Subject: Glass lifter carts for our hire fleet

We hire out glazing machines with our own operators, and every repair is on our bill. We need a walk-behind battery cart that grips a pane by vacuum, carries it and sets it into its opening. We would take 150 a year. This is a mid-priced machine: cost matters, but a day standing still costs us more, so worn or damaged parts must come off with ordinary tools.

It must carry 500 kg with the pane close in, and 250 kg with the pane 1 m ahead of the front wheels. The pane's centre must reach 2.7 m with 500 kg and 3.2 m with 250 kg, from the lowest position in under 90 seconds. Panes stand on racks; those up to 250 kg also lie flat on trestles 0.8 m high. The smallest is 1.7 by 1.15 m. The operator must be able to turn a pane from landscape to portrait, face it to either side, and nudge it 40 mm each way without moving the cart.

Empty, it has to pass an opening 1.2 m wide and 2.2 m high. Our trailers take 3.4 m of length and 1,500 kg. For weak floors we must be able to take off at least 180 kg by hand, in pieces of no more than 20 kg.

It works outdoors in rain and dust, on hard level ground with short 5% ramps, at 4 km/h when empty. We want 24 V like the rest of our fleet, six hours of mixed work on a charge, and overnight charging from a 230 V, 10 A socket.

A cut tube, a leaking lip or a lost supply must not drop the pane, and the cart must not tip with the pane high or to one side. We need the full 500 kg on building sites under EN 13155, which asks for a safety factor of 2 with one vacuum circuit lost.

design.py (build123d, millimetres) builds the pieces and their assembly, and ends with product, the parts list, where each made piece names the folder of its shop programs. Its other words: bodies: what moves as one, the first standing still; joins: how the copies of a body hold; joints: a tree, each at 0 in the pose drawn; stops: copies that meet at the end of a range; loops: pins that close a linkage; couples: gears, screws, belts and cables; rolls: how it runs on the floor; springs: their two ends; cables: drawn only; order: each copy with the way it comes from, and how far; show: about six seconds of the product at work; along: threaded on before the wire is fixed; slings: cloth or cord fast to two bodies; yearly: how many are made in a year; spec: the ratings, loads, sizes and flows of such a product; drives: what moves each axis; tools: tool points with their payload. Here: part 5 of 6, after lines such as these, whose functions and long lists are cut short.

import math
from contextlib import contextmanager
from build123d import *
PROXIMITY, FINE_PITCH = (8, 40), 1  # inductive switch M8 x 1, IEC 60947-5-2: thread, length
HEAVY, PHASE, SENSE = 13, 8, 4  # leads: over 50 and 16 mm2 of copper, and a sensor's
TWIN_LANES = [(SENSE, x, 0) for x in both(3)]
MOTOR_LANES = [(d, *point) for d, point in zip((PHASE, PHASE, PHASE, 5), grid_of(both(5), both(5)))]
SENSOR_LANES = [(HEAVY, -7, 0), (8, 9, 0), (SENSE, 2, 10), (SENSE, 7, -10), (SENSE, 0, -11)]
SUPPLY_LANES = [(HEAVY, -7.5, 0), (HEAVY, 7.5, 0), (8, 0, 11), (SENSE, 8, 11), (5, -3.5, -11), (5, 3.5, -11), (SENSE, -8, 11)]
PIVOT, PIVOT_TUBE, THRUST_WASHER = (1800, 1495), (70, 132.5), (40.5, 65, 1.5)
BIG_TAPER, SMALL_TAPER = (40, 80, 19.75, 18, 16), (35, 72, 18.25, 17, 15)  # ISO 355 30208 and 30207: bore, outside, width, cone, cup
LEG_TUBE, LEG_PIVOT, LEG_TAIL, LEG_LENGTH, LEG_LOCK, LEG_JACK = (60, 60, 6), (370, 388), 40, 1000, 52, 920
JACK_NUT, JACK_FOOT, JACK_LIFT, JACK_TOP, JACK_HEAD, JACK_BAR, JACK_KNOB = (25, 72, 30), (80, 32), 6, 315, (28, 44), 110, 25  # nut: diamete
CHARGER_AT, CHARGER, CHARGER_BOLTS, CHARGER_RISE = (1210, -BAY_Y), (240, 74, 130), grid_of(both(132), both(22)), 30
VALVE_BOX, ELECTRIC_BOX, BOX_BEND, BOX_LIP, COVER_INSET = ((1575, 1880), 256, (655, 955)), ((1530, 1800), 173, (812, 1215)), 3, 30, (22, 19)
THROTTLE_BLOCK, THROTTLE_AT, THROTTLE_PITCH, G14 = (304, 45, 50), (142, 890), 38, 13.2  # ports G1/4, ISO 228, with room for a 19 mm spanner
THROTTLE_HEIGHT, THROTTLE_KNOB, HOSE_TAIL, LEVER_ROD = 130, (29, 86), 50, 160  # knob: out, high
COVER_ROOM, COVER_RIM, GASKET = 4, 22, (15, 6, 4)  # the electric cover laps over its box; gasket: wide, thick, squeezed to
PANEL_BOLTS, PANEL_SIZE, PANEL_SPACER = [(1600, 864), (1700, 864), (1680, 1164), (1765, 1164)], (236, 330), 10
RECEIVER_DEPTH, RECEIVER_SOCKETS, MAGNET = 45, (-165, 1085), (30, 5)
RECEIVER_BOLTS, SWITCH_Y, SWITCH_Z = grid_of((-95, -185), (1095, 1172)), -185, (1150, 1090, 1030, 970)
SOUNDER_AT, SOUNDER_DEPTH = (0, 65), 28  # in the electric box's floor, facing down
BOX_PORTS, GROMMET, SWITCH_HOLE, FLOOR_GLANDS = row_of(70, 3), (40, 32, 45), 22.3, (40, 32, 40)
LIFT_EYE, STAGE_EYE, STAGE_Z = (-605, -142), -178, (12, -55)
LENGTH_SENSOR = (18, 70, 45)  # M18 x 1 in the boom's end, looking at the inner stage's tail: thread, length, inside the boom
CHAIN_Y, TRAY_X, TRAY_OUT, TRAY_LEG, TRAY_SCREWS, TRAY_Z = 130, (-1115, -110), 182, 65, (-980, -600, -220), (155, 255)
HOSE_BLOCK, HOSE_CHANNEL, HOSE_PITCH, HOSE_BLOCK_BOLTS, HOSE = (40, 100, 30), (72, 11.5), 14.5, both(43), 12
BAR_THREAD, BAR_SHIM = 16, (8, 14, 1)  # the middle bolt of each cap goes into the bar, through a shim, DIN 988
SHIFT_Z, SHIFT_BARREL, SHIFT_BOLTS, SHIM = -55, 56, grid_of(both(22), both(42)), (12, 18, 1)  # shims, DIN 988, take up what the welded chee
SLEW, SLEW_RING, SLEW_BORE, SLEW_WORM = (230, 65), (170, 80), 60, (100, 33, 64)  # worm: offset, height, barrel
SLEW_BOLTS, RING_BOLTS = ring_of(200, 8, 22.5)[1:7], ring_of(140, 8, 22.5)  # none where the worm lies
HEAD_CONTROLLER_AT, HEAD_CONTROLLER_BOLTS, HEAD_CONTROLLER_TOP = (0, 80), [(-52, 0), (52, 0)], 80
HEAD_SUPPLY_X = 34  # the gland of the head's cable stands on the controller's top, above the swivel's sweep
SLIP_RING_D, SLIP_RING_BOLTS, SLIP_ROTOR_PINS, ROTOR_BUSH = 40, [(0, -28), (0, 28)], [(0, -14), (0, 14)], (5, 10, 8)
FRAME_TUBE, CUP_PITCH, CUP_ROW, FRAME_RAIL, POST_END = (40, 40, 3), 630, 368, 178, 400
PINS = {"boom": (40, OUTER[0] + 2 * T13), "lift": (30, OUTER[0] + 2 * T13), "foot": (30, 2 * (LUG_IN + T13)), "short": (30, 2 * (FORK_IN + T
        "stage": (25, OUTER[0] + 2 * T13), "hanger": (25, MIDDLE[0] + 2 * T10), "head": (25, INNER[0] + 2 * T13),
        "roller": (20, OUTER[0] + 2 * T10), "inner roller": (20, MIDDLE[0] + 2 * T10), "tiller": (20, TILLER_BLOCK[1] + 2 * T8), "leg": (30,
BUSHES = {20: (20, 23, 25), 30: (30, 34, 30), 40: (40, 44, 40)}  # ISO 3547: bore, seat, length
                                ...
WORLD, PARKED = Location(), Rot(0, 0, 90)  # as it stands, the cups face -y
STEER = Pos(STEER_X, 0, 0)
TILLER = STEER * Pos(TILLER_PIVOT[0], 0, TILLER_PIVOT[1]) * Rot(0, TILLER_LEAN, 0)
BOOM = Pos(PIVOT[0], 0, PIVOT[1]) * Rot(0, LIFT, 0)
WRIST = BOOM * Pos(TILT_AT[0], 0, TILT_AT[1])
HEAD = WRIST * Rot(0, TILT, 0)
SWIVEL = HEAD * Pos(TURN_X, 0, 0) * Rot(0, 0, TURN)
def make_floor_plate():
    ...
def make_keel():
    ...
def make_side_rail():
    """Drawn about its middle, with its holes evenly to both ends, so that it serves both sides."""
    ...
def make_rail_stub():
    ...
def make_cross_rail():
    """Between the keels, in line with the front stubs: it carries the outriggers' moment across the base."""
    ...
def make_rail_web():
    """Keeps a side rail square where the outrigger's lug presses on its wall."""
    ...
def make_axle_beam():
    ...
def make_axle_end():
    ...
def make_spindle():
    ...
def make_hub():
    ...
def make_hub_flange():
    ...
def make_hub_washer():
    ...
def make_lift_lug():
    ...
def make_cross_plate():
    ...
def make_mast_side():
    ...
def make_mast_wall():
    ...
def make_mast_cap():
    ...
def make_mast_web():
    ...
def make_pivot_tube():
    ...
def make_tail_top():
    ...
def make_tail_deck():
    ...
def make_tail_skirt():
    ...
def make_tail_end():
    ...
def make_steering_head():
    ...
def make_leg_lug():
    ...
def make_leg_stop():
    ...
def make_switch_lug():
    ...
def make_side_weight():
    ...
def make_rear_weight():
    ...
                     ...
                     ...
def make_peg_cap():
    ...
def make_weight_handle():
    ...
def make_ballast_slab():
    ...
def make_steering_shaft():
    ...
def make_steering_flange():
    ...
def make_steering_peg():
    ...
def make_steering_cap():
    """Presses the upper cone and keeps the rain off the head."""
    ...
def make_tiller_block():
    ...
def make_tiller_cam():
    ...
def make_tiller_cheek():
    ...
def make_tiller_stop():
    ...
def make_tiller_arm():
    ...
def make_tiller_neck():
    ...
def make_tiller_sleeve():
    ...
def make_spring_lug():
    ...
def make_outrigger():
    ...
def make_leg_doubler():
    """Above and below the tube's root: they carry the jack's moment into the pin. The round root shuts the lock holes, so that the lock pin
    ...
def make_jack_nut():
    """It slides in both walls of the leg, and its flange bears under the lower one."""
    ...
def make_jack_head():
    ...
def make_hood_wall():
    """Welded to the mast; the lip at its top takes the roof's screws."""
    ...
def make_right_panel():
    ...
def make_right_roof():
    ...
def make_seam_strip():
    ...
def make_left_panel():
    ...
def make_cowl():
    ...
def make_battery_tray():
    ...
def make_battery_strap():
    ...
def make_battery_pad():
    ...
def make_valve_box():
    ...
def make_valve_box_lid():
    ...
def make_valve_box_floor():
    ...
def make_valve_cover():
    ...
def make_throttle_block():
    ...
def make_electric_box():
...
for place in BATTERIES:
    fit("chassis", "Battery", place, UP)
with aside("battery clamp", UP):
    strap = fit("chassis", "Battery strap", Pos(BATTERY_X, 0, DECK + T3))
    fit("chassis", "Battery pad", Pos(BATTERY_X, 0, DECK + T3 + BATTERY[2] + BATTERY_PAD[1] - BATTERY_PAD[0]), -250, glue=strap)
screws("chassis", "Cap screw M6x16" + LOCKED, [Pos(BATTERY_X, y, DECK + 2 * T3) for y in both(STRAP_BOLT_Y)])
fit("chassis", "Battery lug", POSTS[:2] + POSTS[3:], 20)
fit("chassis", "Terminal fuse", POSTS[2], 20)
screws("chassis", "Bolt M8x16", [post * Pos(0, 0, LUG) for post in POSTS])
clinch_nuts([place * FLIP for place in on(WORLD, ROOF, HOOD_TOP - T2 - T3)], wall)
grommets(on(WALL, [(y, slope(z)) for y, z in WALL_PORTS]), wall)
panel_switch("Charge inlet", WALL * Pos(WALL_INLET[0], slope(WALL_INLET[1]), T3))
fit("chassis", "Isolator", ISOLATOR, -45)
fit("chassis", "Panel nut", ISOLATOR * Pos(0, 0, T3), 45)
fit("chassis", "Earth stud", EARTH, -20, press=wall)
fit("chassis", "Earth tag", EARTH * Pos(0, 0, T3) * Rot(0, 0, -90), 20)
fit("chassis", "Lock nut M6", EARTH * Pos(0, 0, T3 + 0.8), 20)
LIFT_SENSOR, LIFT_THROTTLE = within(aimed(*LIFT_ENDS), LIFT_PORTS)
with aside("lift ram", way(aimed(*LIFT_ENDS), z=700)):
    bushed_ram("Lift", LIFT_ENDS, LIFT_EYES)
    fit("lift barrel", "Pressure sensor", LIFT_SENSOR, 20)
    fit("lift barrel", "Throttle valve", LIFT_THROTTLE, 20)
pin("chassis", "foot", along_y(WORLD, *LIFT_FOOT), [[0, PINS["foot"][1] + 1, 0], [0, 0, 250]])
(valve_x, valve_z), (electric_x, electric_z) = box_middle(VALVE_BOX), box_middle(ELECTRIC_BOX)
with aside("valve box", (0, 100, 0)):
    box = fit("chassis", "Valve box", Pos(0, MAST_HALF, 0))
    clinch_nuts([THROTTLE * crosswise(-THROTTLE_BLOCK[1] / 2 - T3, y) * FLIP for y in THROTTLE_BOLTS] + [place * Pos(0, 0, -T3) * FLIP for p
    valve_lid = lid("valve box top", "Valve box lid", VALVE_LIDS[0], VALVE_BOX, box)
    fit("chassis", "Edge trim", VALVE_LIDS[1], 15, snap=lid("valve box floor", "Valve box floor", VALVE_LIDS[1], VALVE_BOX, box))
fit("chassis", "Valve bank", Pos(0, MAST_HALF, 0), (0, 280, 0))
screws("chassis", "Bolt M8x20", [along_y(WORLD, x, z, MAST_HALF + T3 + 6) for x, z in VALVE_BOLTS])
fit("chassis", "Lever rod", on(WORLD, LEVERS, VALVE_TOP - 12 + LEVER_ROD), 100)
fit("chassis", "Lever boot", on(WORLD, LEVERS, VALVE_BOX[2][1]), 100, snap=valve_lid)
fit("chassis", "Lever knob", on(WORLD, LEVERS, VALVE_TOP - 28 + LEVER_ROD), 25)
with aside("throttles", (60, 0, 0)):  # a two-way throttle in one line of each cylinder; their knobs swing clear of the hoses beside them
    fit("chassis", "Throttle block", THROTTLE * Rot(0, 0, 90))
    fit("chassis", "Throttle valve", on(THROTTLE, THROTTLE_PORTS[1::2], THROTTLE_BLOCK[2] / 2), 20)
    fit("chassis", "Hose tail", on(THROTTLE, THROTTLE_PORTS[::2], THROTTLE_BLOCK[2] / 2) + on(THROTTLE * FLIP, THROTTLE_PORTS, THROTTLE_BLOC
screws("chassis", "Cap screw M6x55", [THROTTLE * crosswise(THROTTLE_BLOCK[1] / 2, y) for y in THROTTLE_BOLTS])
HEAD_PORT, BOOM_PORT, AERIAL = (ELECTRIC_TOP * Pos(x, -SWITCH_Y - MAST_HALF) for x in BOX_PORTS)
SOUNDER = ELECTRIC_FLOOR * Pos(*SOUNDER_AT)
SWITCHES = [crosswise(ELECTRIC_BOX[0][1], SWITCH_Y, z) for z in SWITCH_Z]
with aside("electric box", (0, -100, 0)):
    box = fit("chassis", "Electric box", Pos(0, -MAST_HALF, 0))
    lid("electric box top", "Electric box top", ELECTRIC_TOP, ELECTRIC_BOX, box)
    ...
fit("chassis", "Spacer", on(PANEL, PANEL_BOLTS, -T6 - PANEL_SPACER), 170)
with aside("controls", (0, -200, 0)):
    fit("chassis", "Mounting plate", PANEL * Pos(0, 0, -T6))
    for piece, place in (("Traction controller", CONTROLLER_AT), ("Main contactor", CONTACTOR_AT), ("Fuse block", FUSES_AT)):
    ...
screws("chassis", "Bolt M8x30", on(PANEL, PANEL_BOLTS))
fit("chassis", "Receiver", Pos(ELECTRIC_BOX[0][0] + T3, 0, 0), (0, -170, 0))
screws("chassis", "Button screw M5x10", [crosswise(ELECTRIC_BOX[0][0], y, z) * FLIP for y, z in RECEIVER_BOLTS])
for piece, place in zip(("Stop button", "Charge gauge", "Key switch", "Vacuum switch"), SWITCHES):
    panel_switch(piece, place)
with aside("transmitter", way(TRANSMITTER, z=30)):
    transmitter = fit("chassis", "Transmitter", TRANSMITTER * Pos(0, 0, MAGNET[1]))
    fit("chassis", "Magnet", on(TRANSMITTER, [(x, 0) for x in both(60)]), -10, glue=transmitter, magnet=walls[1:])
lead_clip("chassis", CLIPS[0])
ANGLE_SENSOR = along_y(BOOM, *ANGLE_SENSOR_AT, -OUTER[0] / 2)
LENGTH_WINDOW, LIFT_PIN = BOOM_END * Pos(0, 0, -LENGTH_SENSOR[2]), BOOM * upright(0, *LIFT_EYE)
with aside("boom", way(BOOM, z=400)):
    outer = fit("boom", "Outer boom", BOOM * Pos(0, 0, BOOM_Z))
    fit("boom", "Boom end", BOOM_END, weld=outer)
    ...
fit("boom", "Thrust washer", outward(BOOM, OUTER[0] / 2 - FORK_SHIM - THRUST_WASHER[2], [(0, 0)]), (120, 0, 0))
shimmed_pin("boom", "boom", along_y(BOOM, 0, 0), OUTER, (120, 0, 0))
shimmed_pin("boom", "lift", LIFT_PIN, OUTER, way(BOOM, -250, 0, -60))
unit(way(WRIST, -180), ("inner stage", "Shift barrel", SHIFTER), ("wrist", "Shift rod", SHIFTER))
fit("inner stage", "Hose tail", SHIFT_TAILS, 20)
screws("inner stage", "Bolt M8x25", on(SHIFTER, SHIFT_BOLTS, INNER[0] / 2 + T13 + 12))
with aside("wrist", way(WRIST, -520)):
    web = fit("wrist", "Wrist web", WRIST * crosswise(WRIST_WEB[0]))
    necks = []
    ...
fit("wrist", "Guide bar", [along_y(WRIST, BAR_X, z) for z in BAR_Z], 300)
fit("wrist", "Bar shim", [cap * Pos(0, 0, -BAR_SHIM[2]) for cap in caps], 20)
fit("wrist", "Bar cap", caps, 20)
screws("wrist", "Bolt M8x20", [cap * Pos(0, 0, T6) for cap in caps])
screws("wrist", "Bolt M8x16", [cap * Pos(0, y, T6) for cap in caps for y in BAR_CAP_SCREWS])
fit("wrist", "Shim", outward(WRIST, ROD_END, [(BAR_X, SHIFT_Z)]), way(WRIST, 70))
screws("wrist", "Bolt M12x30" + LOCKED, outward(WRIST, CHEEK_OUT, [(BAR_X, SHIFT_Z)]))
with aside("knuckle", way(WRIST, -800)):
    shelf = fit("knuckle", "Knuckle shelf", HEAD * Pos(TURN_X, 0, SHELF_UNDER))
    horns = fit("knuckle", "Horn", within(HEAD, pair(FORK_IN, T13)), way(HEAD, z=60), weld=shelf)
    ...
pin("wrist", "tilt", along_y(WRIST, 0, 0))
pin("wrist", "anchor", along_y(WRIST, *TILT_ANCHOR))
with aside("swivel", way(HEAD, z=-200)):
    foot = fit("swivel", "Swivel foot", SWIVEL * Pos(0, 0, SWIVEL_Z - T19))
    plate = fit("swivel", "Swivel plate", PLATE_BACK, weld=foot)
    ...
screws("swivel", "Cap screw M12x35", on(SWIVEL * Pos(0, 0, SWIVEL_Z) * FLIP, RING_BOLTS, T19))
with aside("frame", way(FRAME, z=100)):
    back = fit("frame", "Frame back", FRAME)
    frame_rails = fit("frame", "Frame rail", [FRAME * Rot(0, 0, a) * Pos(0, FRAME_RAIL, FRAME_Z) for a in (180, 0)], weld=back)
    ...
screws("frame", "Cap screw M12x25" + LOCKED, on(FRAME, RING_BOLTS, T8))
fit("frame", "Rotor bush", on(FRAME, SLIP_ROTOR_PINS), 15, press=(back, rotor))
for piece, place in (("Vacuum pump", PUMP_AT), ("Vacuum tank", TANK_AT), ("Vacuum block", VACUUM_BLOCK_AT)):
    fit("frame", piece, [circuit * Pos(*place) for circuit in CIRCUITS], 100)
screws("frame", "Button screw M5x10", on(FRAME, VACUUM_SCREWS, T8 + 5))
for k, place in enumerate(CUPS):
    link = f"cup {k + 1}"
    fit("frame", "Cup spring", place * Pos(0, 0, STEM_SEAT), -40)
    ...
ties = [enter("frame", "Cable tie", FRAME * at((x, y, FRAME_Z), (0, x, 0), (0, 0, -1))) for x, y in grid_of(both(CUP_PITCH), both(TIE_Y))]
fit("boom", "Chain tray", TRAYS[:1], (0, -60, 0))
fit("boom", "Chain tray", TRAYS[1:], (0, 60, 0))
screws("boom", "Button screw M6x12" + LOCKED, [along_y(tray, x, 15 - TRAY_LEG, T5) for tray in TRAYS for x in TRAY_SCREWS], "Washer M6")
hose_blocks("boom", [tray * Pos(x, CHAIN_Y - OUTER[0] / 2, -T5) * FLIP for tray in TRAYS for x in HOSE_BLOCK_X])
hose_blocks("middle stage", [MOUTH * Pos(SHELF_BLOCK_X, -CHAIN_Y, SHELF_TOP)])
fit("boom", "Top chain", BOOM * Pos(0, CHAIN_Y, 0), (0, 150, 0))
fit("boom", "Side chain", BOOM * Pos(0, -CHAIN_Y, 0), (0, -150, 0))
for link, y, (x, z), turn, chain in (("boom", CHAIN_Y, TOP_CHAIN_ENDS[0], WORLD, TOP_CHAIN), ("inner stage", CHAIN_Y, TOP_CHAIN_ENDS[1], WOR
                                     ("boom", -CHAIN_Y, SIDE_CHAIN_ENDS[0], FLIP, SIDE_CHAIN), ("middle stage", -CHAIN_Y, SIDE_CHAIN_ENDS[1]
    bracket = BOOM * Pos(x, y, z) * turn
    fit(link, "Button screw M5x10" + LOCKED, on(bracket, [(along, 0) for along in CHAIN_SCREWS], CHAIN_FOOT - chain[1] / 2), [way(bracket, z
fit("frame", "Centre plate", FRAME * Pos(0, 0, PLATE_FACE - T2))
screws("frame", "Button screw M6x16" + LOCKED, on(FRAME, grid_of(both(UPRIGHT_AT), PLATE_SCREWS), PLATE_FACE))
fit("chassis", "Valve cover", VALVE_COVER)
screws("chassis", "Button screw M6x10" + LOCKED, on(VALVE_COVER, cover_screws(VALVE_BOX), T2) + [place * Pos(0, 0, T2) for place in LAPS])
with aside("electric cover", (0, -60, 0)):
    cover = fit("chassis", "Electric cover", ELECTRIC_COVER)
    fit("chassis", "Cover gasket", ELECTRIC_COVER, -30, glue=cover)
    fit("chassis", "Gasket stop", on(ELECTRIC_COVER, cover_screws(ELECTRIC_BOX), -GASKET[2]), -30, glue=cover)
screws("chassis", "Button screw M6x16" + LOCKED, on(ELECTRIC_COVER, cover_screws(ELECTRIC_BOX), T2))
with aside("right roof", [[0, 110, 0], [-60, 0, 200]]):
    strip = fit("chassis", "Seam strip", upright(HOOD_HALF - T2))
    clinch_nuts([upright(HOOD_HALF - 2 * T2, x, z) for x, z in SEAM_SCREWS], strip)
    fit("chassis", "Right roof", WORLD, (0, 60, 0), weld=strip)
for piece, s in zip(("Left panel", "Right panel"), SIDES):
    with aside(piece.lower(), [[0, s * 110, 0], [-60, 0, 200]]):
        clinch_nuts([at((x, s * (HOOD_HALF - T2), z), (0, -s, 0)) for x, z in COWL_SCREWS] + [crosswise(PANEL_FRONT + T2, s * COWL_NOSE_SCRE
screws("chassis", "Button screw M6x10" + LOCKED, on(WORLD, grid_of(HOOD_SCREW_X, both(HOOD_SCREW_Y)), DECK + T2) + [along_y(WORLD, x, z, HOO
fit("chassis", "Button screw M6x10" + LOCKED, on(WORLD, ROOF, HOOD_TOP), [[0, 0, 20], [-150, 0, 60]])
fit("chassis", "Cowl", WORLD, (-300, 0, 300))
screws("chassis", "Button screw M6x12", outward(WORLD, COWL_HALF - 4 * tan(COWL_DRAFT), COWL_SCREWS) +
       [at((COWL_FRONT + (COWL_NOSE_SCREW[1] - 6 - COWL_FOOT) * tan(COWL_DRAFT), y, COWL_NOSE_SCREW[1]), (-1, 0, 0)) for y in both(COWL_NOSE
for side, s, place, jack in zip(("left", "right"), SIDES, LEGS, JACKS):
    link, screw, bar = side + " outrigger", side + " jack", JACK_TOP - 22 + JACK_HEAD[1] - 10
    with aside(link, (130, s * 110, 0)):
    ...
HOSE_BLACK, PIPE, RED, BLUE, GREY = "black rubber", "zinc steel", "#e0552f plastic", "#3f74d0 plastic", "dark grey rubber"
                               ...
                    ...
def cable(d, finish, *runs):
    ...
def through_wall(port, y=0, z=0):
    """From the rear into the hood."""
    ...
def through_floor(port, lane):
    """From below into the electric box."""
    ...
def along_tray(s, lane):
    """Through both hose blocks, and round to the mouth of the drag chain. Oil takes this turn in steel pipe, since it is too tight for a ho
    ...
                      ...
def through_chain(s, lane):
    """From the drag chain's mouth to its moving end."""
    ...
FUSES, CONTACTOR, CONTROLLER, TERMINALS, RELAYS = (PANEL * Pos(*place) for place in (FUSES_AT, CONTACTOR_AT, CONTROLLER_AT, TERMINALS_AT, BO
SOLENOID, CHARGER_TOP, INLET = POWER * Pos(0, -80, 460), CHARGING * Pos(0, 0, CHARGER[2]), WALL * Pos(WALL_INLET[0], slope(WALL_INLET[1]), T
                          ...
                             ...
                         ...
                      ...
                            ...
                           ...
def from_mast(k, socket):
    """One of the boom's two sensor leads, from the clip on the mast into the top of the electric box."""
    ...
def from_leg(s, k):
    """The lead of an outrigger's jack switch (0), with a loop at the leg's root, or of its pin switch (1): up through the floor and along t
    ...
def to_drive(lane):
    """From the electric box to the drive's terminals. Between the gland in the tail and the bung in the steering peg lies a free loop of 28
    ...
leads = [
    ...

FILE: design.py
    cable(SENSE, GREY, held(CHARGER_TOP, (112, 20, 0), (116, 24, 150)), fixed((1385, -150, 650)), through_wall(0, -8, 8)[::-1], fixed((1630, -150, 690), (1710, -205, 730)), through_floor(2, 6),
          held(CONTROLLER, (92, -82, 148), (45, 15, 108), (10, 58, 62))),  # the charger's drive inhibit, two cores
    # Three phases, and the Hall sensors and brake
    *[cable(lane[0], HOSE_BLACK, held(CONTROLLER, *start), to_drive(lane))
      for lane, start in zip(MOTOR_LANES, [*[[(x, -52, 60), (x + 10, -75, z)] for x, z in ((-22, 108), (0, 96), (22, 108))], [(-22, 55, 62), (-5, 10, 95), (50, -85, 92)]])],
    cable(8, HOSE_BLACK, held(CONTROLLER, (15, 55, 62), (55, 10, 95), (95, -75, 135)), through_floor(2, 2)[::-1], fixed((1755, -200, 690), (1820, -165, 630), (1895, -70, 690)), run("steering", STEER, (10, -10, 720)),
          run("tiller", TILLER, (-45, 0, 130), (-38, 0, 300), (-40, 0, 540)), run("tiller", HANDLE_FRAME, (-50, 0, -95), (-60, 0, 0), (-46, 0, 18))),
    cable(4, HOSE_BLACK, held(CONTROLLER, (22, 50, 62), (62, 5, 100), (105, -72, 140)), through_floor(2, 3)[::-1], fixed((1780, -185, 722), (1895, -55, 722)),
          run("steering", STEER, (-45, 50, 705)), run("steering", TILLER_SWITCH, (-15, -15, PROXIMITY[1] + 25), (0, 0, PROXIMITY[1]))),  # tiller switch
    cable(HOSE, HOSE_BLACK, held(TERMINALS, (0, 10, 42), (-8, 40, 85)), fixed(*[(electric_x - BOX_PORTS[0], SWITCH_Y, ELECTRIC_BOX[2][1] + z) for z in (-25, 0, 25)], (1850, -130, 1310), (1960, 90, 1400),
          (2045, 170, 1520)), run("boom", BOOM, (150, CHAIN_Y + 2 * HOSE_PITCH, 205)), to_tray(1, 2)[:1], along_tray(1, 2)[:-1], through_chain(1, 2),
          run("inner stage", WRIST, (420, 170, 340)), run("wrist", WRIST, (290, 168, 250), (120, 168, 150)), at_head((170, 88, 225), (105, 70, 310), (42, 25, 275), (HEAD_SUPPLY_X, 0, 170), (HEAD_SUPPLY_X, 0, HEAD_CONTROLLER_TOP))),  # to the head
    cable(10, HOSE_BLACK, head_gland(-16, (-28, -5, 125)), run("knuckle", HEAD, (-240, 30, 135), (-200, -60, 155), (-150, -88, 145), (-140, -88, 110))),  # side turn motor
    cable(10, HOSE_BLACK, head_gland(0, (-8, -14, 125)), run("knuckle", HEAD, (-200, 20, 100), (-200, -8, 40), (-200, -8, -40)),
          run("swivel", SWIVEL, (0, -8, -140), (-10, 30, -200), (-110, 110, -250), (-170, 110, -265), (-185, 76, -265))),  # rotation motor
    cable(8, HOSE_BLACK, head_gland(16, (12, -14, 125)), run("knuckle", HEAD, (-180, 25, 98), (-182, 8, 40), (-185, 8, -40)),
          run("swivel", SWIVEL, (0, 8, -140), (0, 60, -185), (-70, 125, -150), (-120, 95, -100), (-125, 40, -90), (-131, 10, -90))),  # slip ring
    cable(8, GREY, from_receiver(-6, -7), held(CONTROLLER, (-30, -60, 125)), through_floor(0, 1)[::-1], fixed((1625, -150, 660), (1730, -70, 560), (1765, 70, 512), (1832, 196, 548), (1843, 200, 660),
          (1835, 255, 760), (1812, 265, 792))),  # the valves' solenoids and spool switches
    cable(5, GREY, terminal("outputs", (62, 0, 62)), held(CONTROLLER, (90, -10, 145), (128, -80, 138)), through_floor(2, 5)[::-1], fixed((1742, -160, 660), (1742, -72, 560), (1776, 66, 512), (1843, 196, 546), (1847, 208, 660),
          (1843, 255, 760), (1818, 258, 792))),  # their supply, and the unloading valve
    cable(5, GREY, terminal("outputs", (56, -4, 60)), held(CONTROLLER, (80, -20, 143), (92, -70, 112), (108, -112, 92)), through_floor(2, 4)[::-1], fixed((1722, -160, 715), (1640, -215, 690)), through_wall(1, 7, -7),
          held(SOLENOID, (70, -50, 10), (0, -50, -35), (0, -26, -40))),  # to the coil of the pump's starter
    cable(4, GREY, from_receiver(6, -7), held(CONTROLLER, (-20, -60, 135)), through_floor(0, 3)[::-1], fixed((1592, -180, 705)), through_wall(1, 8, 6), fixed((1150, -150, 520)),
          run("lift barrel", LIFT_SENSOR, (20, 0, 95), (0, 0, 55))),  # pressure sensor
    *[cable(SENSE, HOSE_BLACK, from_leg(-1, k), fixed((1420, -235 - 5 * k, 650)), through_wall(1, -2 - 6 * k, -9)[::-1], fixed((1592 + 6 * k, -190 - 16 * k, 695)), through_floor(0, 4 - 2 * k),
            held(CONTROLLER, (-46 - 6 * k, -40, 132)), from_receiver(-14, -6 - 6 * k)[::-1]) for k in (0, 1)],  # outrigger switches
    *[cable(SENSE, HOSE_BLACK, from_leg(1, k), fixed((1400, 245 + 5 * k, 540)), through_wall(3, 5 * k - 2.5, -11)[::-1], fixed((1595, 228 + 5 * k, 570), (1626 + 5 * k, 214, 640), (1626 + 5 * k, 214, 700), (1640 + 5 * k, 255, 760), (1641 + 5 * k, 265, 792)))
      for k in (0, 1)],  # the far ones join the valves' cable
    cable(SENSE, HOSE_BLACK, run("boom", ANGLE_SENSOR, (18, 0, 13), (36, -22, 15)), run("boom", BOOM, (STAGE_EYE, -48, 58), (-100, -35, 58)), held(Pos(PIVOT[0], -32, PIVOT[1]), (10, 0, 52), (58, 0, 0)), from_mast(0, (-20, -4))),  # angle sensor, loosely over the pivot tube
    cable(SENSE, HOSE_BLACK, run("boom", LENGTH_WINDOW, (0, 0, LENGTH_SENSOR[1]), (-8, -8, LENGTH_SENSOR[1] + 14), (-24, -30, LENGTH_SENSOR[1] + 4)), through_clip(1, 0),
          fixed((1925, -28, 1395)), from_mast(1, (-20, 4))),  # length sensor
    cable(3, HOSE_BLACK, held(AERIAL, (0, 0, -18), (3, 0, -40), (17, 0, -52))),
    cable(SENSE, GREY, from_receiver(16, 0), fixed((1545, -150, 1000), (1546, -140, 885)), held(SOUNDER, (-70, 0, -48), (-18, 0, -52), (0, 0, -SOUNDER_DEPTH))),  # the sounder, both poles
    cable(6, RED, held(CONTACTOR, (13, 3, 72), (20, 40, 90)), held(FUSES, (14, -22, 70), (10, -21, 38))),  # the switched side, to the 30 A and 10 A fuses
    cable(6, HOSE_BLACK, held(CONTROLLER, (-44, -48, 60), (-20, -15, 90)), held(FUSES, (-50, -5, 55), (-22, 0, 28))),  # to the minus bar
    cable(6, GREY, held(FUSES, (-10, -7, 38), (-28, 25, 75)), terminal("supply", (58, -30, 55))[::-1]),
    cable(8, GREY, held(FUSES, (-10, -21, 38), (-34, 10, 85), (-10, 70, 80)), held(TERMINALS, (-8, -8, 42))),  # the head's supply, both poles
    cable(5, GREY, terminal("outputs", (58, 4, 55), (80, 0, 62)), held(TERMINALS, (-8, 0, 42))),  # the head's enable line
    cable(5, GREY, held(FUSES, (10, 28, 38), (-2, 15, 70)), held(SWITCHES[3], (0, 6, -70), (0, 6, -45))),  # both vacuum supplies, through their switch
    cable(5, GREY, held(SWITCHES[3], (0, -6, -45), (0, -6, -80)), held(FUSES, (-30, 30, 92), (14, 58, 70)), held(TERMINALS, (0, -20, 42))),
    cable(5, GREY, from_receiver(-6, 7), held(RELAYS, (-55, -55, 90), (0, 28, 75)), held(TERMINALS, (-25, 20, 62), (-6, 20, 42))),  # CAN bus to the head
    cable(4, GREY, from_receiver(0, 14), held(CONTROLLER, (-25, 70, 82), (-10, 58, 62))),  # and to the traction controller
    cable(5, GREY, held(CONTROLLER, (-15, 55, 62), (-18, 80, 75)), terminal("enable", (-52, -22, 45))[::-1]),
    cable(6, GREY, from_receiver(8, 7), held(RELAYS, (-60, -48, 70)), terminal("receiver", (-58, 15, 50))[::-1]),
    cable(3, RED, held(FUSES, (10, 7, 38), (0, 12, 75)), held(SWITCHES[2], (0, 6, -65), (0, 6, -45))),  # fuse, key, stop button, contactor coil
    cable(3, RED, held(SWITCHES[2], (0, -6, -45), (-15, 0, -72)), held(SWITCHES[0], (-15, -20, -72), (0, -6, -47))),
    cable(3, RED, held(SWITCHES[0], (0, 6, -47), (20, 0, -75)), held(CONTACTOR, (-40, 70, 60), (-15, 17, 25))),
    cable(3, RED, held(SWITCHES[0], (6, 0, -47), (25, -10, -85)), held(CONTROLLER, (0, 80, 95), (-6, 55, 62))),  # the controller's key input
    cable(3, HOSE_BLACK, held(CONTACTOR, (-23, 0, 25), (-50, 10, 60)), held(CONTROLLER, (40, 50, 85), (20, 55, 62))),
    cable(4, GREY, held(SWITCHES[1], (0, 0, -35), (0, 0, -80)), held(CONTROLLER, (20, 70, 95), (4, 55, 62))),
]


# ---------------------------------------------------------------- assembly
def copies(piece, shape): return [PARKED * place * shape for place in PLACES[piece]]


if __name__ == "__main__":
    assembly = Compound(children=[
        *copies("Floor plate", make_floor_plate()),  # Floor plate
        *copies("Mast side", make_mast_side()),  # Mast side
        *copies("Mast wall", make_mast_wall()),  # Mast wall
        *copies("Mast cap", make_mast_cap()),  # Mast cap
        *copies("Pivot tube", make_pivot_tube()),  # Pivot tube
        *copies("Keel", make_keel()),  # Keel
        *copies("Mast web", make_mast_web()),  # Mast web
        *copies("Lift lug", make_lift_lug()),  # Lift lug
        *copies("Pin keeper", make_pin_keeper()),  # Pin keeper
        *copies("Cross plate", make_cross_plate()),  # Cross plate
        *copies("Rail stub", make_rail_stub()),  # Rail stub
        *copies("Side rail", make_side_rail()),  # Side rail
        *copies("Rail web", make_rail_web()),  # Rail web
        *copies("Cross rail", make_cross_rail()),  # Cross rail
        *copies("Axle beam", make_axle_beam()),  # Axle beam
        *copies("Axle end", make_axle_end()),  # Axle end
        *copies("Spindle", make_spindle()),  # Spindle
        *copies("Tail skirt", make_tail_skirt()),  # Tail skirt
        *copies("Tail deck", make_tail_deck()),  # Tail deck
        *copies("Tail end", make_tail_end()),  # Tail end
        *copies("Side peg", make_side_peg()),  # Side peg
        *copies("Rear peg", make_rear_peg()),  # Rear peg
        *copies("Tail top", make_tail_top()),  # Tail top
        *copies("Steering head", make_steering_head()),  # Steering head
        *copies("Leg stop", make_leg_stop()),  # Leg stop
        *copies("Leg lug", make_leg_lug()),  # Leg lug
        *copies("Switch lug", make_switch_lug()),  # Switch lug
        *copies("Hood wall", make_hood_wall()),  # Hood wall
        *copies("Bush 40x40", ring(*BUSHES[40])),  # Bush 40x40
        *copies("Hub", make_hub()),  # Hub
        *copies("Hub flange", make_hub_flange()),  # Hub flange
        *copies("Bearing cup 30208", bearing_cup(BIG_TAPER)),  # Bearing cup 30208
        *copies("Bearing cone 30208", bearing_cone(BIG_TAPER)),  # Bearing cone 30208
        *copies("Shaft seal", make_shaft_seal()),  # Shaft seal
        *copies("Bearing cup 30207", bearing_cup(SMALL_TAPER)),  # Bearing cup 30207
        *copies("Bearing cone 30207", bearing_cone(SMALL_TAPER)),  # Bearing cone 30207
        *copies("Hub washer", make_hub_washer()),  # Hub washer
        *copies("Lock nut M24", lock_nut(24)),  # Lock nut M24
        *copies("Hub cap", make_hub_cap()),  # Hub cap
        *copies("Rim", make_rim()),  # Rim

        *copies("Tyre", make_tyre()),  # Tyre
        *copies("Bolt M12x20, thread lock", hex_bolt(12, 20)),  # Bolt M12x20, thread lock
        *copies("Steering flange", make_steering_flange()),  # Steering flange
        *copies("Steering shaft", make_steering_shaft()),  # Steering shaft
        *copies("Steering peg", make_steering_peg()),  # Steering peg
        *copies("Lead bung", make_lead_bung()),  # Lead bung
        *copies("Drive case", make_drive_case()),  # Drive case
        *copies("Gear cover", make_gear_cover()),  # Gear cover
        *copies("Drive wheel", make_drive_wheel()),  # Drive wheel
        *copies("Steering cap", make_steering_cap()),  # Steering cap
        *copies("Key", make_key()),  # Key
        *copies("Tiller block", make_tiller_block()),  # Tiller block
        *copies("Tiller cheek", make_tiller_cheek()),  # Tiller cheek
        *copies("Tiller stop", make_tiller_stop()),  # Tiller stop
        *copies("Washer M24", ring(*WASHERS["Washer M24"])),  # Washer M24
        *copies("Tiller arm", make_tiller_arm()),  # Tiller arm
        *copies("Tiller neck", make_tiller_neck()),  # Tiller neck
        *copies("Tiller sleeve", make_tiller_sleeve()),  # Tiller sleeve
        *copies("Spring lug", make_spring_lug()),  # Spring lug
        *copies("Tiller cam", make_tiller_cam()),  # Tiller cam
        *copies("Bush 20x25", ring(*BUSHES[20])),  # Bush 20x25
        *copies("Tiller head", make_tiller_head()),  # Tiller head
        *copies("Belly button", make_belly_button()),  # Belly button
        *copies("Speed wheel", make_speed_wheel()),  # Speed wheel
        *copies("Bolt M8x20", hex_bolt(8, 20)),  # Bolt M8x20
        *copies("Tiller pin", make_tiller_pin()),  # Tiller pin
        *copies("Proximity switch", make_proximity_switch()),  # Proximity switch
        *copies("Switch nut", make_switch_nut()),  # Switch nut
        *copies("Large washer M12", ring(*WASHERS["Large washer M12"])),  # Large washer M12
        *copies("Gas spring tube", make_gas_spring_tube()),  # Gas spring tube
        *copies("Gas spring rod", make_gas_spring_rod()),  # Gas spring rod
        *copies("Shoulder screw", make_shoulder_screw()),  # Shoulder screw
        *copies("Ballast slab", make_ballast_slab()),  # Ballast slab
        *copies("Washer M16", ring(*WASHERS["Washer M16"])),  # Washer M16
        *copies("Bolt M16x140", hex_bolt(16, 140)),  # Bolt M16x140
        *copies("Lock nut M16", lock_nut(16)),  # Lock nut M16
        *copies("Side weight", make_side_weight()),  # Side weight
        *copies("Weight handle", make_weight_handle()),  # Weight handle
        *copies("Rear weight", make_rear_weight()),  # Rear weight
        *copies("Peg cap", make_peg_cap()),  # Peg cap
        *copies("Cap screw M12x80", cap_screw(12, 80)),  # Cap screw M12x80
        *copies("Power unit", make_power_unit()),  # Power unit
        *copies("Charger", make_charger()),  # Charger
        *copies("Long spacer", ring(8.4, 16, CHARGER_RISE)),  # Long spacer
        *copies("Bolt M8x45", hex_bolt(8, 45)),  # Bolt M8x45
        *copies("Bolt M8x16", hex_bolt(8, 16)),  # Bolt M8x16
        *copies("Battery tray", make_battery_tray()),  # Battery tray
        *copies("Battery", make_battery()),  # Battery
        *copies("Battery strap", make_battery_strap()),  # Battery strap
        *copies("Battery pad", make_battery_pad()),  # Battery pad
        *copies("Cap screw M6x16, thread lock", cap_screw(6, 16)),  # Cap screw M6x16, thread lock
        *copies("Battery lug", make_battery_lug()),  # Battery lug
        *copies("Terminal fuse", make_terminal_fuse()),  # Terminal fuse
        *copies("Clinch nut", make_clinch_nut()),  # Clinch nut
        *copies("Grommet", make_grommet()),  # Grommet
        *copies("Charge inlet", make_charge_inlet()),  # Charge inlet
        *copies("Isolator", make_isolator()),  # Isolator
        *copies("Panel nut", ring(22, 29, 6)),  # Panel nut
        *copies("Earth stud", make_earth_stud()),  # Earth stud
        *copies("Earth tag", make_earth_tag()),  # Earth tag
        *copies("Lock nut M6", lock_nut(6)),  # Lock nut M6
        *copies("Lift barrel", make_lift_barrel()),  # Lift barrel
        *copies("Lift rod", make_lift_rod()),  # Lift rod
        *copies("Foot pin", make_foot_pin()),  # Foot pin
        *copies("Pressure sensor", make_pressure_sensor()),  # Pressure sensor
        *copies("Valve box", make_valve_box()),  # Valve box
        *copies("Valve box lid", make_valve_box_lid()),  # Valve box lid
        *copies("Valve box floor", make_valve_box_floor()),  # Valve box floor
        *copies("Lever boot", make_lever_boot()),  # Lever boot
        *copies("Edge trim", make_edge_trim()),  # Edge trim
        *copies("Valve bank", make_valve_bank()),  # Valve bank
        *copies("Lever rod", rod(8, LEVER_ROD)),  # Lever rod
        *copies("Lever knob", make_lever_knob()),  # Lever knob
        *copies("Throttle block", make_throttle_block()),  # Throttle block
        *copies("Cap screw M6x55", cap_screw(6, 55)),  # Cap screw M6x55
        *copies("Throttle valve", make_throttle_valve()),  # Throttle valve
        *copies("Hose tail", make_hose_tail()),  # Hose tail
        *copies("Electric box", make_electric_box()),  # Electric box
        *copies("Electric box top", make_electric_box_top()),  # Electric box top
        *copies("Electric box floor", make_electric_box_floor()),  # Electric box floor
        *copies("Cable gland", cable_gland(20, [(HOSE, 0, 0)])),  # Cable gland
        *copies("Twin gland", cable_gland(20, TWIN_LANES)),  # Twin gland
        *copies("Motor gland", cable_gland(32, MOTOR_LANES)),  # Motor gland
        *copies("Sensor gland", cable_gland(40, SENSOR_LANES)),  # Sensor gland
        *copies("Supply gland", cable_gland(40, SUPPLY_LANES)),  # Supply gland
        *copies("Gland nut M20", gland_nut(20)),  # Gland nut M20
        *copies("Gland nut M32", gland_nut(32)),  # Gland nut M32
        *copies("Gland nut M40", gland_nut(40)),  # Gland nut M40
        *copies("Lead clip", make_lead_clip()),  # Lead clip
        *copies("Receiver", make_receiver()),  # Receiver
        *copies("Sounder", make_sounder()),  # Sounder
        *copies("Aerial", make_aerial()),  # Aerial
        *copies("Button screw M5x10", button_screw(5, 10)),  # Button screw M5x10
        *copies("Spacer", ring(8.4, 16, PANEL_SPACER)),  # Spacer
        *copies("Mounting plate", make_mounting_plate()),  # Mounting plate
        *copies("Traction controller", make_traction_controller()),  # Traction controller
        *copies("Main contactor", make_main_contactor()),  # Main contactor
        *copies("Fuse block", make_fuse_block()),  # Fuse block
        *copies("Terminal block", make_terminal_block()),  # Terminal block
        *copies("Button screw M5x12", button_screw(5, 12)),  # Button screw M5x12
        *copies("Standoff", make_standoff()),  # Standoff
        *copies("Relay board", make_relay_board()),  # Relay board
        *copies("Button screw M3x6", button_screw(3, 6)),  # Button screw M3x6
        *copies("Bolt M8x30", hex_bolt(8, 30)),  # Bolt M8x30
        *copies("Stop button", make_stop_button()),  # Stop button
        *copies("Charge gauge", make_charge_gauge()),  # Charge gauge
        *copies("Key switch", make_key_switch()),  # Key switch
        *copies("Vacuum switch", make_vacuum_switch()),  # Vacuum switch
        *copies("Transmitter", make_transmitter()),  # Transmitter
        *copies("Magnet", turned((0, 0), (MAGNET[0], 0), MAGNET, (0, MAGNET[1]))),  # Magnet
        *copies("Outer boom", make_outer_boom()),  # Outer boom
        *copies("Boom end", make_boom_end()),  # Boom end
        *copies("Boom plate", make_boom_plate()),  # Boom plate
        *copies("Mouth plate", make_mouth_plate()),  # Mouth plate
        *copies("Mouth band", make_mouth_band()),  # Mouth band
        *copies("Angle sensor", make_angle_sensor()),  # Angle sensor
        *copies("Length sensor", make_length_sensor()),  # Length sensor
        *copies("Sensor nut", thin_nut(LENGTH_SENSOR[0], 24, 4)),  # Sensor nut
        *copies("Middle boom", make_middle_boom()),  # Middle boom
        *copies("Bulkhead", make_bulkhead()),  # Bulkhead
        *copies("Hanger", make_hanger()),  # Hanger
        *copies("Middle band", make_middle_band()),  # Middle band
        *copies("Chain shelf", make_chain_shelf()),  # Chain shelf
        *copies("Wear pad", make_wear_pad()),  # Wear pad
        *copies("Tail shim", make_tail_shim()),  # Tail shim
        *copies("Mouth pad", make_mouth_pad()),  # Mouth pad
        *copies("Mouth shim", make_mouth_shim()),  # Mouth shim
        *copies("Sunk screw M6x16, thread lock", sunk_screw(6, 16)),  # Sunk screw M6x16, thread lock
        *copies("Pad plate", make_pad_plate()),  # Pad plate
        *copies("Button screw M6x20", button_screw(6, 20)),  # Button screw M6x20
        *copies("Button screw M6x25", button_screw(6, 25)),  # Button screw M6x25
        *copies("Roller", make_roller()),  # Roller
        *copies("Roller pin", make_roller_pin()),  # Roller pin
        *copies("Inner roller", make_inner_roller()),  # Inner roller
        *copies("Inner roller pin", make_inner_roller_pin()),  # Inner roller pin
        *copies("Inner boom", make_inner_boom()),  # Inner boom
        *copies("Inner boom end", make_inner_boom_end()),  # Inner boom end
        *copies("Head plate", make_head_plate()),  # Head plate
        *copies("Guide sleeve", make_guide_sleeve()),  # Guide sleeve
        *copies("First stage barrel", make_first_stage_barrel()),  # First stage barrel
        *copies("First stage rod", make_first_stage_rod()),  # First stage rod
        *copies("Stage pin", make_stage_pin()),  # Stage pin
        *copies("Hanger pin", make_hanger_pin()),  # Hanger pin
        *copies("Second stage barrel", make_second_stage_barrel()),  # Second stage barrel
        *copies("Second stage rod", make_second_stage_rod()),  # Second stage rod
        *copies("Bolt M10x30", hex_bolt(10, 30)),  # Bolt M10x30
        *copies("Head pin", make_head_pin()),  # Head pin
        *copies("Thrust washer", ring(*THRUST_WASHER)),  # Thrust washer
        *copies("Shim pack 20", shim_pack(20)),  # Shim pack 20
        *copies("Shim pack 25", shim_pack(25)),  # Shim pack 25
        *copies("Shim pack 30", shim_pack(30)),  # Shim pack 30
        *copies("Shim pack 40", shim_pack(40)),  # Shim pack 40
        *copies("Boom pin", make_boom_pin()),  # Boom pin
        *copies("Large washer M16", ring(*WASHERS["Large washer M16"])),  # Large washer M16
        *copies("Bolt M16x25, thread lock", hex_bolt(16, 25)),  # Bolt M16x25, thread lock
        *copies("Lift pin", make_lift_pin()),  # Lift pin
        *copies("Shift barrel", make_shift_barrel()),  # Shift barrel
        *copies("Shift rod", make_shift_rod()),  # Shift rod
        *copies("Bolt M8x25", hex_bolt(8, 25)),  # Bolt M8x25
        *copies("Wrist web", make_wrist_web()),  # Wrist web
        *copies("Left cheek", make_left_cheek()),  # Left cheek
        *copies("Right cheek", make_right_cheek()),  # Right cheek
        *copies("Neck rib", make_neck_rib()),  # Neck rib
        *copies("Neck tie", make_neck_tie()),  # Neck tie
        *copies("Wrist keeper", make_pin_keeper()),  # Wrist keeper
        *copies("Chain post", make_chain_post()),  # Chain post
        *copies("Guide bar", make_guide_bar()),  # Guide bar
        *copies("Bar cap", make_bar_cap()),  # Bar cap
        *copies("Bar shim", ring(*BAR_SHIM)),  # Bar shim
        *copies("Shim", ring(*SHIM)),  # Shim
        *copies("Bolt M12x30, thread lock", hex_bolt(12, 30)),  # Bolt M12x30, thread lock
        *copies("Knuckle shelf", make_knuckle_shelf()),  # Knuckle shelf
        *copies("Horn", make_horn()),  # Horn
        *copies("Knuckle tube", make_knuckle_tube()),  # Knuckle tube
        *copies("Bush 30x30", ring(*BUSHES[30])),  # Bush 30x30
        *copies("Turn housing", make_slew_housing()),  # Turn housing
        *copies("Turn ring", make_slew_ring()),  # Turn ring
        *copies("Turn gearbox", make_turn_gearbox()),  # Turn gearbox
        *copies("Turn motor", make_slew_motor()),  # Turn motor
        *copies("Head controller", make_head_controller()),  # Head controller
        *copies("Tilt pin", make_tilt_pin()),  # Tilt pin
        *copies("Tilt barrel", make_tilt_barrel()),  # Tilt barrel
        *copies("Tilt rod", make_tilt_rod()),  # Tilt rod
        *copies("Short pin", make_short_pin()),  # Short pin
        *copies("Anchor pin", make_anchor_pin()),  # Anchor pin
        *copies("Swivel foot", make_swivel_foot()),  # Swivel foot
        *copies("Swivel plate", make_swivel_plate()),  # Swivel plate
        *copies("Swivel rib", make_swivel_rib()),  # Swivel rib
        *copies("Rotation housing", make_slew_housing()),  # Rotation housing
        *copies("Rotation ring", make_slew_ring()),  # Rotation ring
        *copies("Rotation gearbox", make_rotation_gearbox()),  # Rotation gearbox
        *copies("Rotation motor", make_slew_motor()),  # Rotation motor
        *copies("Slip ring stator", make_slip_ring_stator()),  # Slip ring stator
        *copies("Slip ring rotor", make_slip_ring_rotor()),  # Slip ring rotor
        *copies("Rotor bush", ring(*ROTOR_BUSH)),  # Rotor bush
        *copies("Cap screw M12x35", cap_screw(12, 35)),  # Cap screw M12x35
        *copies("Frame back", make_frame_back()),  # Frame back
        *copies("Frame rail", make_frame_rail()),  # Frame rail
        *copies("Frame upright", make_frame_upright()),  # Frame upright
        *copies("Frame post", make_frame_post()),  # Frame post
        *copies("Frame arm", make_frame_arm()),  # Frame arm
        *copies("Stem sleeve", make_stem_sleeve()),  # Stem sleeve
        *copies("Rivet nut", make_rivet_nut()),  # Rivet nut
        *copies("Tube plug 40", tube_plug(FRAME_TUBE, 13)),  # Tube plug 40
        *copies("Cap screw M12x25, thread lock", cap_screw(12, 25)),  # Cap screw M12x25, thread lock
        *copies("Vacuum pump", make_vacuum_pump()),  # Vacuum pump
        *copies("Vacuum tank", make_vacuum_tank()),  # Vacuum tank
        *copies("Vacuum block", make_vacuum_block()),  # Vacuum block
        *copies("Vacuum gauge", make_vacuum_gauge()),  # Vacuum gauge
        *copies("Cup spring", make_cup_spring()),  # Cup spring
        *copies("Cup disc", make_cup_disc()),  # Cup disc
        *copies("Cup pad", make_cup_pad()),  # Cup pad
        *copies("Cup stem", make_cup_stem()),  # Cup stem
        *copies("Cup valve", make_cup_valve()),  # Cup valve
        *copies("Cup switch", make_cup_switch()),  # Cup switch
        *copies("Cable tie", make_cable_tie()),  # Cable tie
        *copies("Chain tray", make_chain_tray()),  # Chain tray
        *copies("Button screw M6x12, thread lock", button_screw(6, 12)),  # Button screw M6x12, thread lock
        *copies("Hose block", make_hose_block()),  # Hose block
        *copies("Cap screw M5x35", cap_screw(5, 35)),  # Cap screw M5x35
        *copies("Top chain", make_top_chain()),  # Top chain
        *copies("Side chain", make_side_chain()),  # Side chain
        *copies("Button screw M5x10, thread lock", button_screw(5, 10)),  # Button screw M5x10, thread lock
        *copies("Centre plate", make_centre_plate()),  # Centre plate
        *copies("Button screw M6x16, thread lock", button_screw(6, 16)),  # Button screw M6x16, thread lock
        *copies("Valve cover", make_valve_cover()),  # Valve cover
        *copies("Button screw M6x10, thread lock", button_screw(6, 10)),  # Button screw M6x10, thread lock
        *copies("Electric cover", make_electric_cover()),  # Electric cover
        *copies("Cover gasket", make_cover_gasket()),  # Cover gasket
        *copies("Gasket stop", ring(6.4, 11, GASKET[2])),  # Gasket stop
        *copies("Left panel", make_left_panel()),  # Left panel
        *copies("Right panel", make_right_panel()),  # Right panel
        *copies("Right roof", make_right_roof()),  # Right roof
        *copies("Seam strip", make_seam_strip()),  # Seam strip
        *copies("Cowl", make_cowl()),  # Cowl
        *copies("Washer M6", ring(*WASHERS["Washer M6"])),  # Washer M6
        *copies("Button screw M6x12", button_screw(6, 12)),  # Button screw M6x12
        *copies("Outrigger", make_outrigger()),  # Outrigger
        *copies("Leg doubler", make_leg_doubler()),  # Leg doubler
        *copies("Jack nut", make_jack_nut()),  # Jack nut
        *copies("Tube plug 60", tube_plug(LEG_TUBE, 17)),  # Tube plug 60
        *copies("Lead plug 60", make_lead_plug()),  # Lead plug 60
        *copies("Jack foot", make_jack_foot()),  # Jack foot
        *copies("Jam nut", make_jam_nut()),  # Jam nut
        *copies("Jack head", make_jack_head()),  # Jack head
        *copies("Jack bar", rod(8, JACK_BAR)),  # Jack bar
        *copies("Ball knob", make_ball_knob()),  # Ball knob
        *copies("Leg pin", make_leg_pin()),  # Leg pin
        *copies("Lock pin", make_lock_pin()),  # Lock pin
    ])


# ---------------------------------------------------------------- product
S355, S235, SHEET, ALLOY, ALUMINIUM = "structural steel S355", "mild steel S235", "steel DC01", "alloy steel 42CrMo4", "aluminium 6061-T6"
GREEN, BLACK, ZINC = "#43b02a paint", "black paint", "zinc steel"
MADE = [
    (S355, GREEN, ["Floor plate", "Mast side", "Mast wall", "Mast cap", "Pivot tube", "Keel", "Mast web", "Lift lug", "Cross plate", "Rail stub", "Side rail", "Axle beam", "Axle end", "Spindle", "Tail skirt",
                   "Tail deck", "Tail end", "Side peg", "Rear peg", "Tail top", "Leg stop", "Leg lug", "Switch lug", "Pin keeper", "Outer boom", "Boom end", "Boom plate", "Mouth plate", "Mouth band", "Rail web", "Cross rail"]),
    (S355, BLACK, ["Steering head", "Steering flange", "Steering shaft", "Steering peg", "Steering cap", "Tiller block", "Tiller cheek", "Tiller stop", "Tiller arm", "Tiller neck",
                   "Tiller sleeve", "Spring lug", "Tiller cam", "Outrigger", "Leg doubler", "Middle boom", "Bulkhead", "Hanger", "Middle band", "Chain shelf", "Inner boom", "Inner boom end", "Head plate", "Guide sleeve", "Wrist web",
                   "Left cheek", "Right cheek", "Neck rib", "Neck tie", "Chain post", "Bar cap", "Knuckle shelf", "Horn", "Knuckle tube", "Swivel foot", "Swivel plate", "Swivel rib", "Frame back", "Frame rail", "Frame upright",
                   "Frame post", "Frame arm", "Stem sleeve"]),
    (S235, BLACK, ["Ballast slab", "Side weight", "Rear weight", "Weight handle", "Chain tray"]),
    (S355, ZINC, ["Hub", "Hub flange", "Peg cap", "Jack nut"]),
    (S235, ZINC, ["Hub washer", "Jack head", "Mounting plate"]),
    (SHEET, GREEN, ["Hood wall", "Left panel", "Right panel", "Right roof", "Seam strip"]),
    (SHEET, BLACK, ["Battery tray", "Battery strap", "Valve box", "Valve box lid", "Valve box floor", "Valve cover", "Electric box", "Electric box top", "Electric box floor", "Electric cover", "Centre plate", "Pad plate"]),
    (ALLOY, ZINC, ["Cup stem", *[name.capitalize() + " pin" for name in PINS]]),
    ("hardened shaft steel", "chrome", ["Guide bar"]),
    ("steel C45", "blackened steel", ["Roller", "Inner roller"]),
    (ALUMINIUM, "aluminium", ["Throttle block", "Hose block", "Cup disc"]),
    ("acetal (POM)", "white plastic", ["Wear pad", "Mouth pad"]),
    ("galvanised steel DX51D", ZINC, ["Tail shim", "Mouth shim"]),
    ("ABS", "#1d3fae plastic", ["Cowl"]),
    ("rubber NBR", "black rubber", ["Cup pad"]),
    ("foam", "black rubber", ["Battery pad"]),
    ("spring steel", ZINC, ["Cup spring"]),
    ("FR4", "green plastic", ["Relay board"]),
]
PITCH = {3: 0.5, 5: 0.8, 6: 1, 8: 1.25, 10: 1.5, 12: 1.75, 16: 2, 20: 1.5, 22: 1.5, 24: 3, 32: 1.5, 40: 1.5, G14: 1.337}


def thread(male, d, points, start, end, frame=WORLD, pitch=None):
    return [{"male": male, "d": d, "pitch": pitch or PITCH[d], "from": spot(frame, *p, start), "to": spot(frame, *p, end)} for p in points]


def male(d, start, end): return thread(True, d, [(0, 0)], start, end)
def tapped(d, start, end, points=((0, 0),), frame=WORLD): return thread(False, d, points, start, end, frame)


def bought(name, material, **parts):
    """The parts of one unit: finish, grams and perhaps threads."""
    return {piece.replace("_", " "): {"bought": name, "material": material, "finish": finish, "grams": grams, **({"threads": threads[0]} if threads else {})} for piece, (finish, grams, *threads) in parts.items()}


def cylinder(name, sizes, barrel_grams, rod_grams, barrel_threads=(), rod_threads=()):
    parts = {name + " barrel": (BLACK, barrel_grams, list(barrel_threads)), name + " rod": ("chrome", rod_grams, list(rod_threads))}
    return bought(f"hydraulic cylinder {sizes}, 180 bar, with load-holding valve", "steel", **parts)


def slew(name, ratio, torque, gearbox_finish):
    parts = {"housing": (BLACK, 11000), "ring": ("blackened steel", 8500, tapped(12, SLEW_RING[1], SLEW_RING[1] - 24, RING_BOLTS)), "motor": ("#3c5a3c paint", 3200), "gearbox": (gearbox_finish, 2400)}
    return bought(f"worm slewing drive 7 inch, 73:1, {torque} N m at the ring: motor 24 V 250 W 3000 rpm, gearbox {ratio}:1, multi-turn absolute encoder and brake 1 N m", "steel",
                  **{f"{name} {part}": entry for part, entry in parts.items()})


STANDARDS = {"Bolt": "ISO4017", "Cap screw": "ISO4762", "Button screw": "ISO7380", "Sunk screw": "ISO10642", "Lock nut": "ISO7040", "Washer": "ISO7089"}
PIECES = {piece: {"folder": piece.lower().replace(" ", "_"), "material": material, "finish": finish} for material, finish, pieces in MADE for piece in pieces}
PIECES["Wrist keeper"] = PIECES["Pin keeper"] | {"finish": BLACK}

PIECES |= {piece: {"bought": f"{STANDARDS[kind]} {size}"} for piece in PLACES for kind, _, size in [piece.removesuffix(LOCKED).rpartition(" ")] if kind in STANDARDS}
PIECES |= {"Clinch nut": {"bought": "CLINCH M6"}, "Earth stud": {"bought": "STUD M6x16"}, "Jam nut": {"bought": "ISO4035 M16"}, "Magnet": {"bought": "MAGNET {}x{}".format(*MAGNET)},
           "Jack bar": {"bought": f"ROD M8x{JACK_BAR}"}, "Lever rod": {"bought": f"ROD M8x{LEVER_ROD}"}}
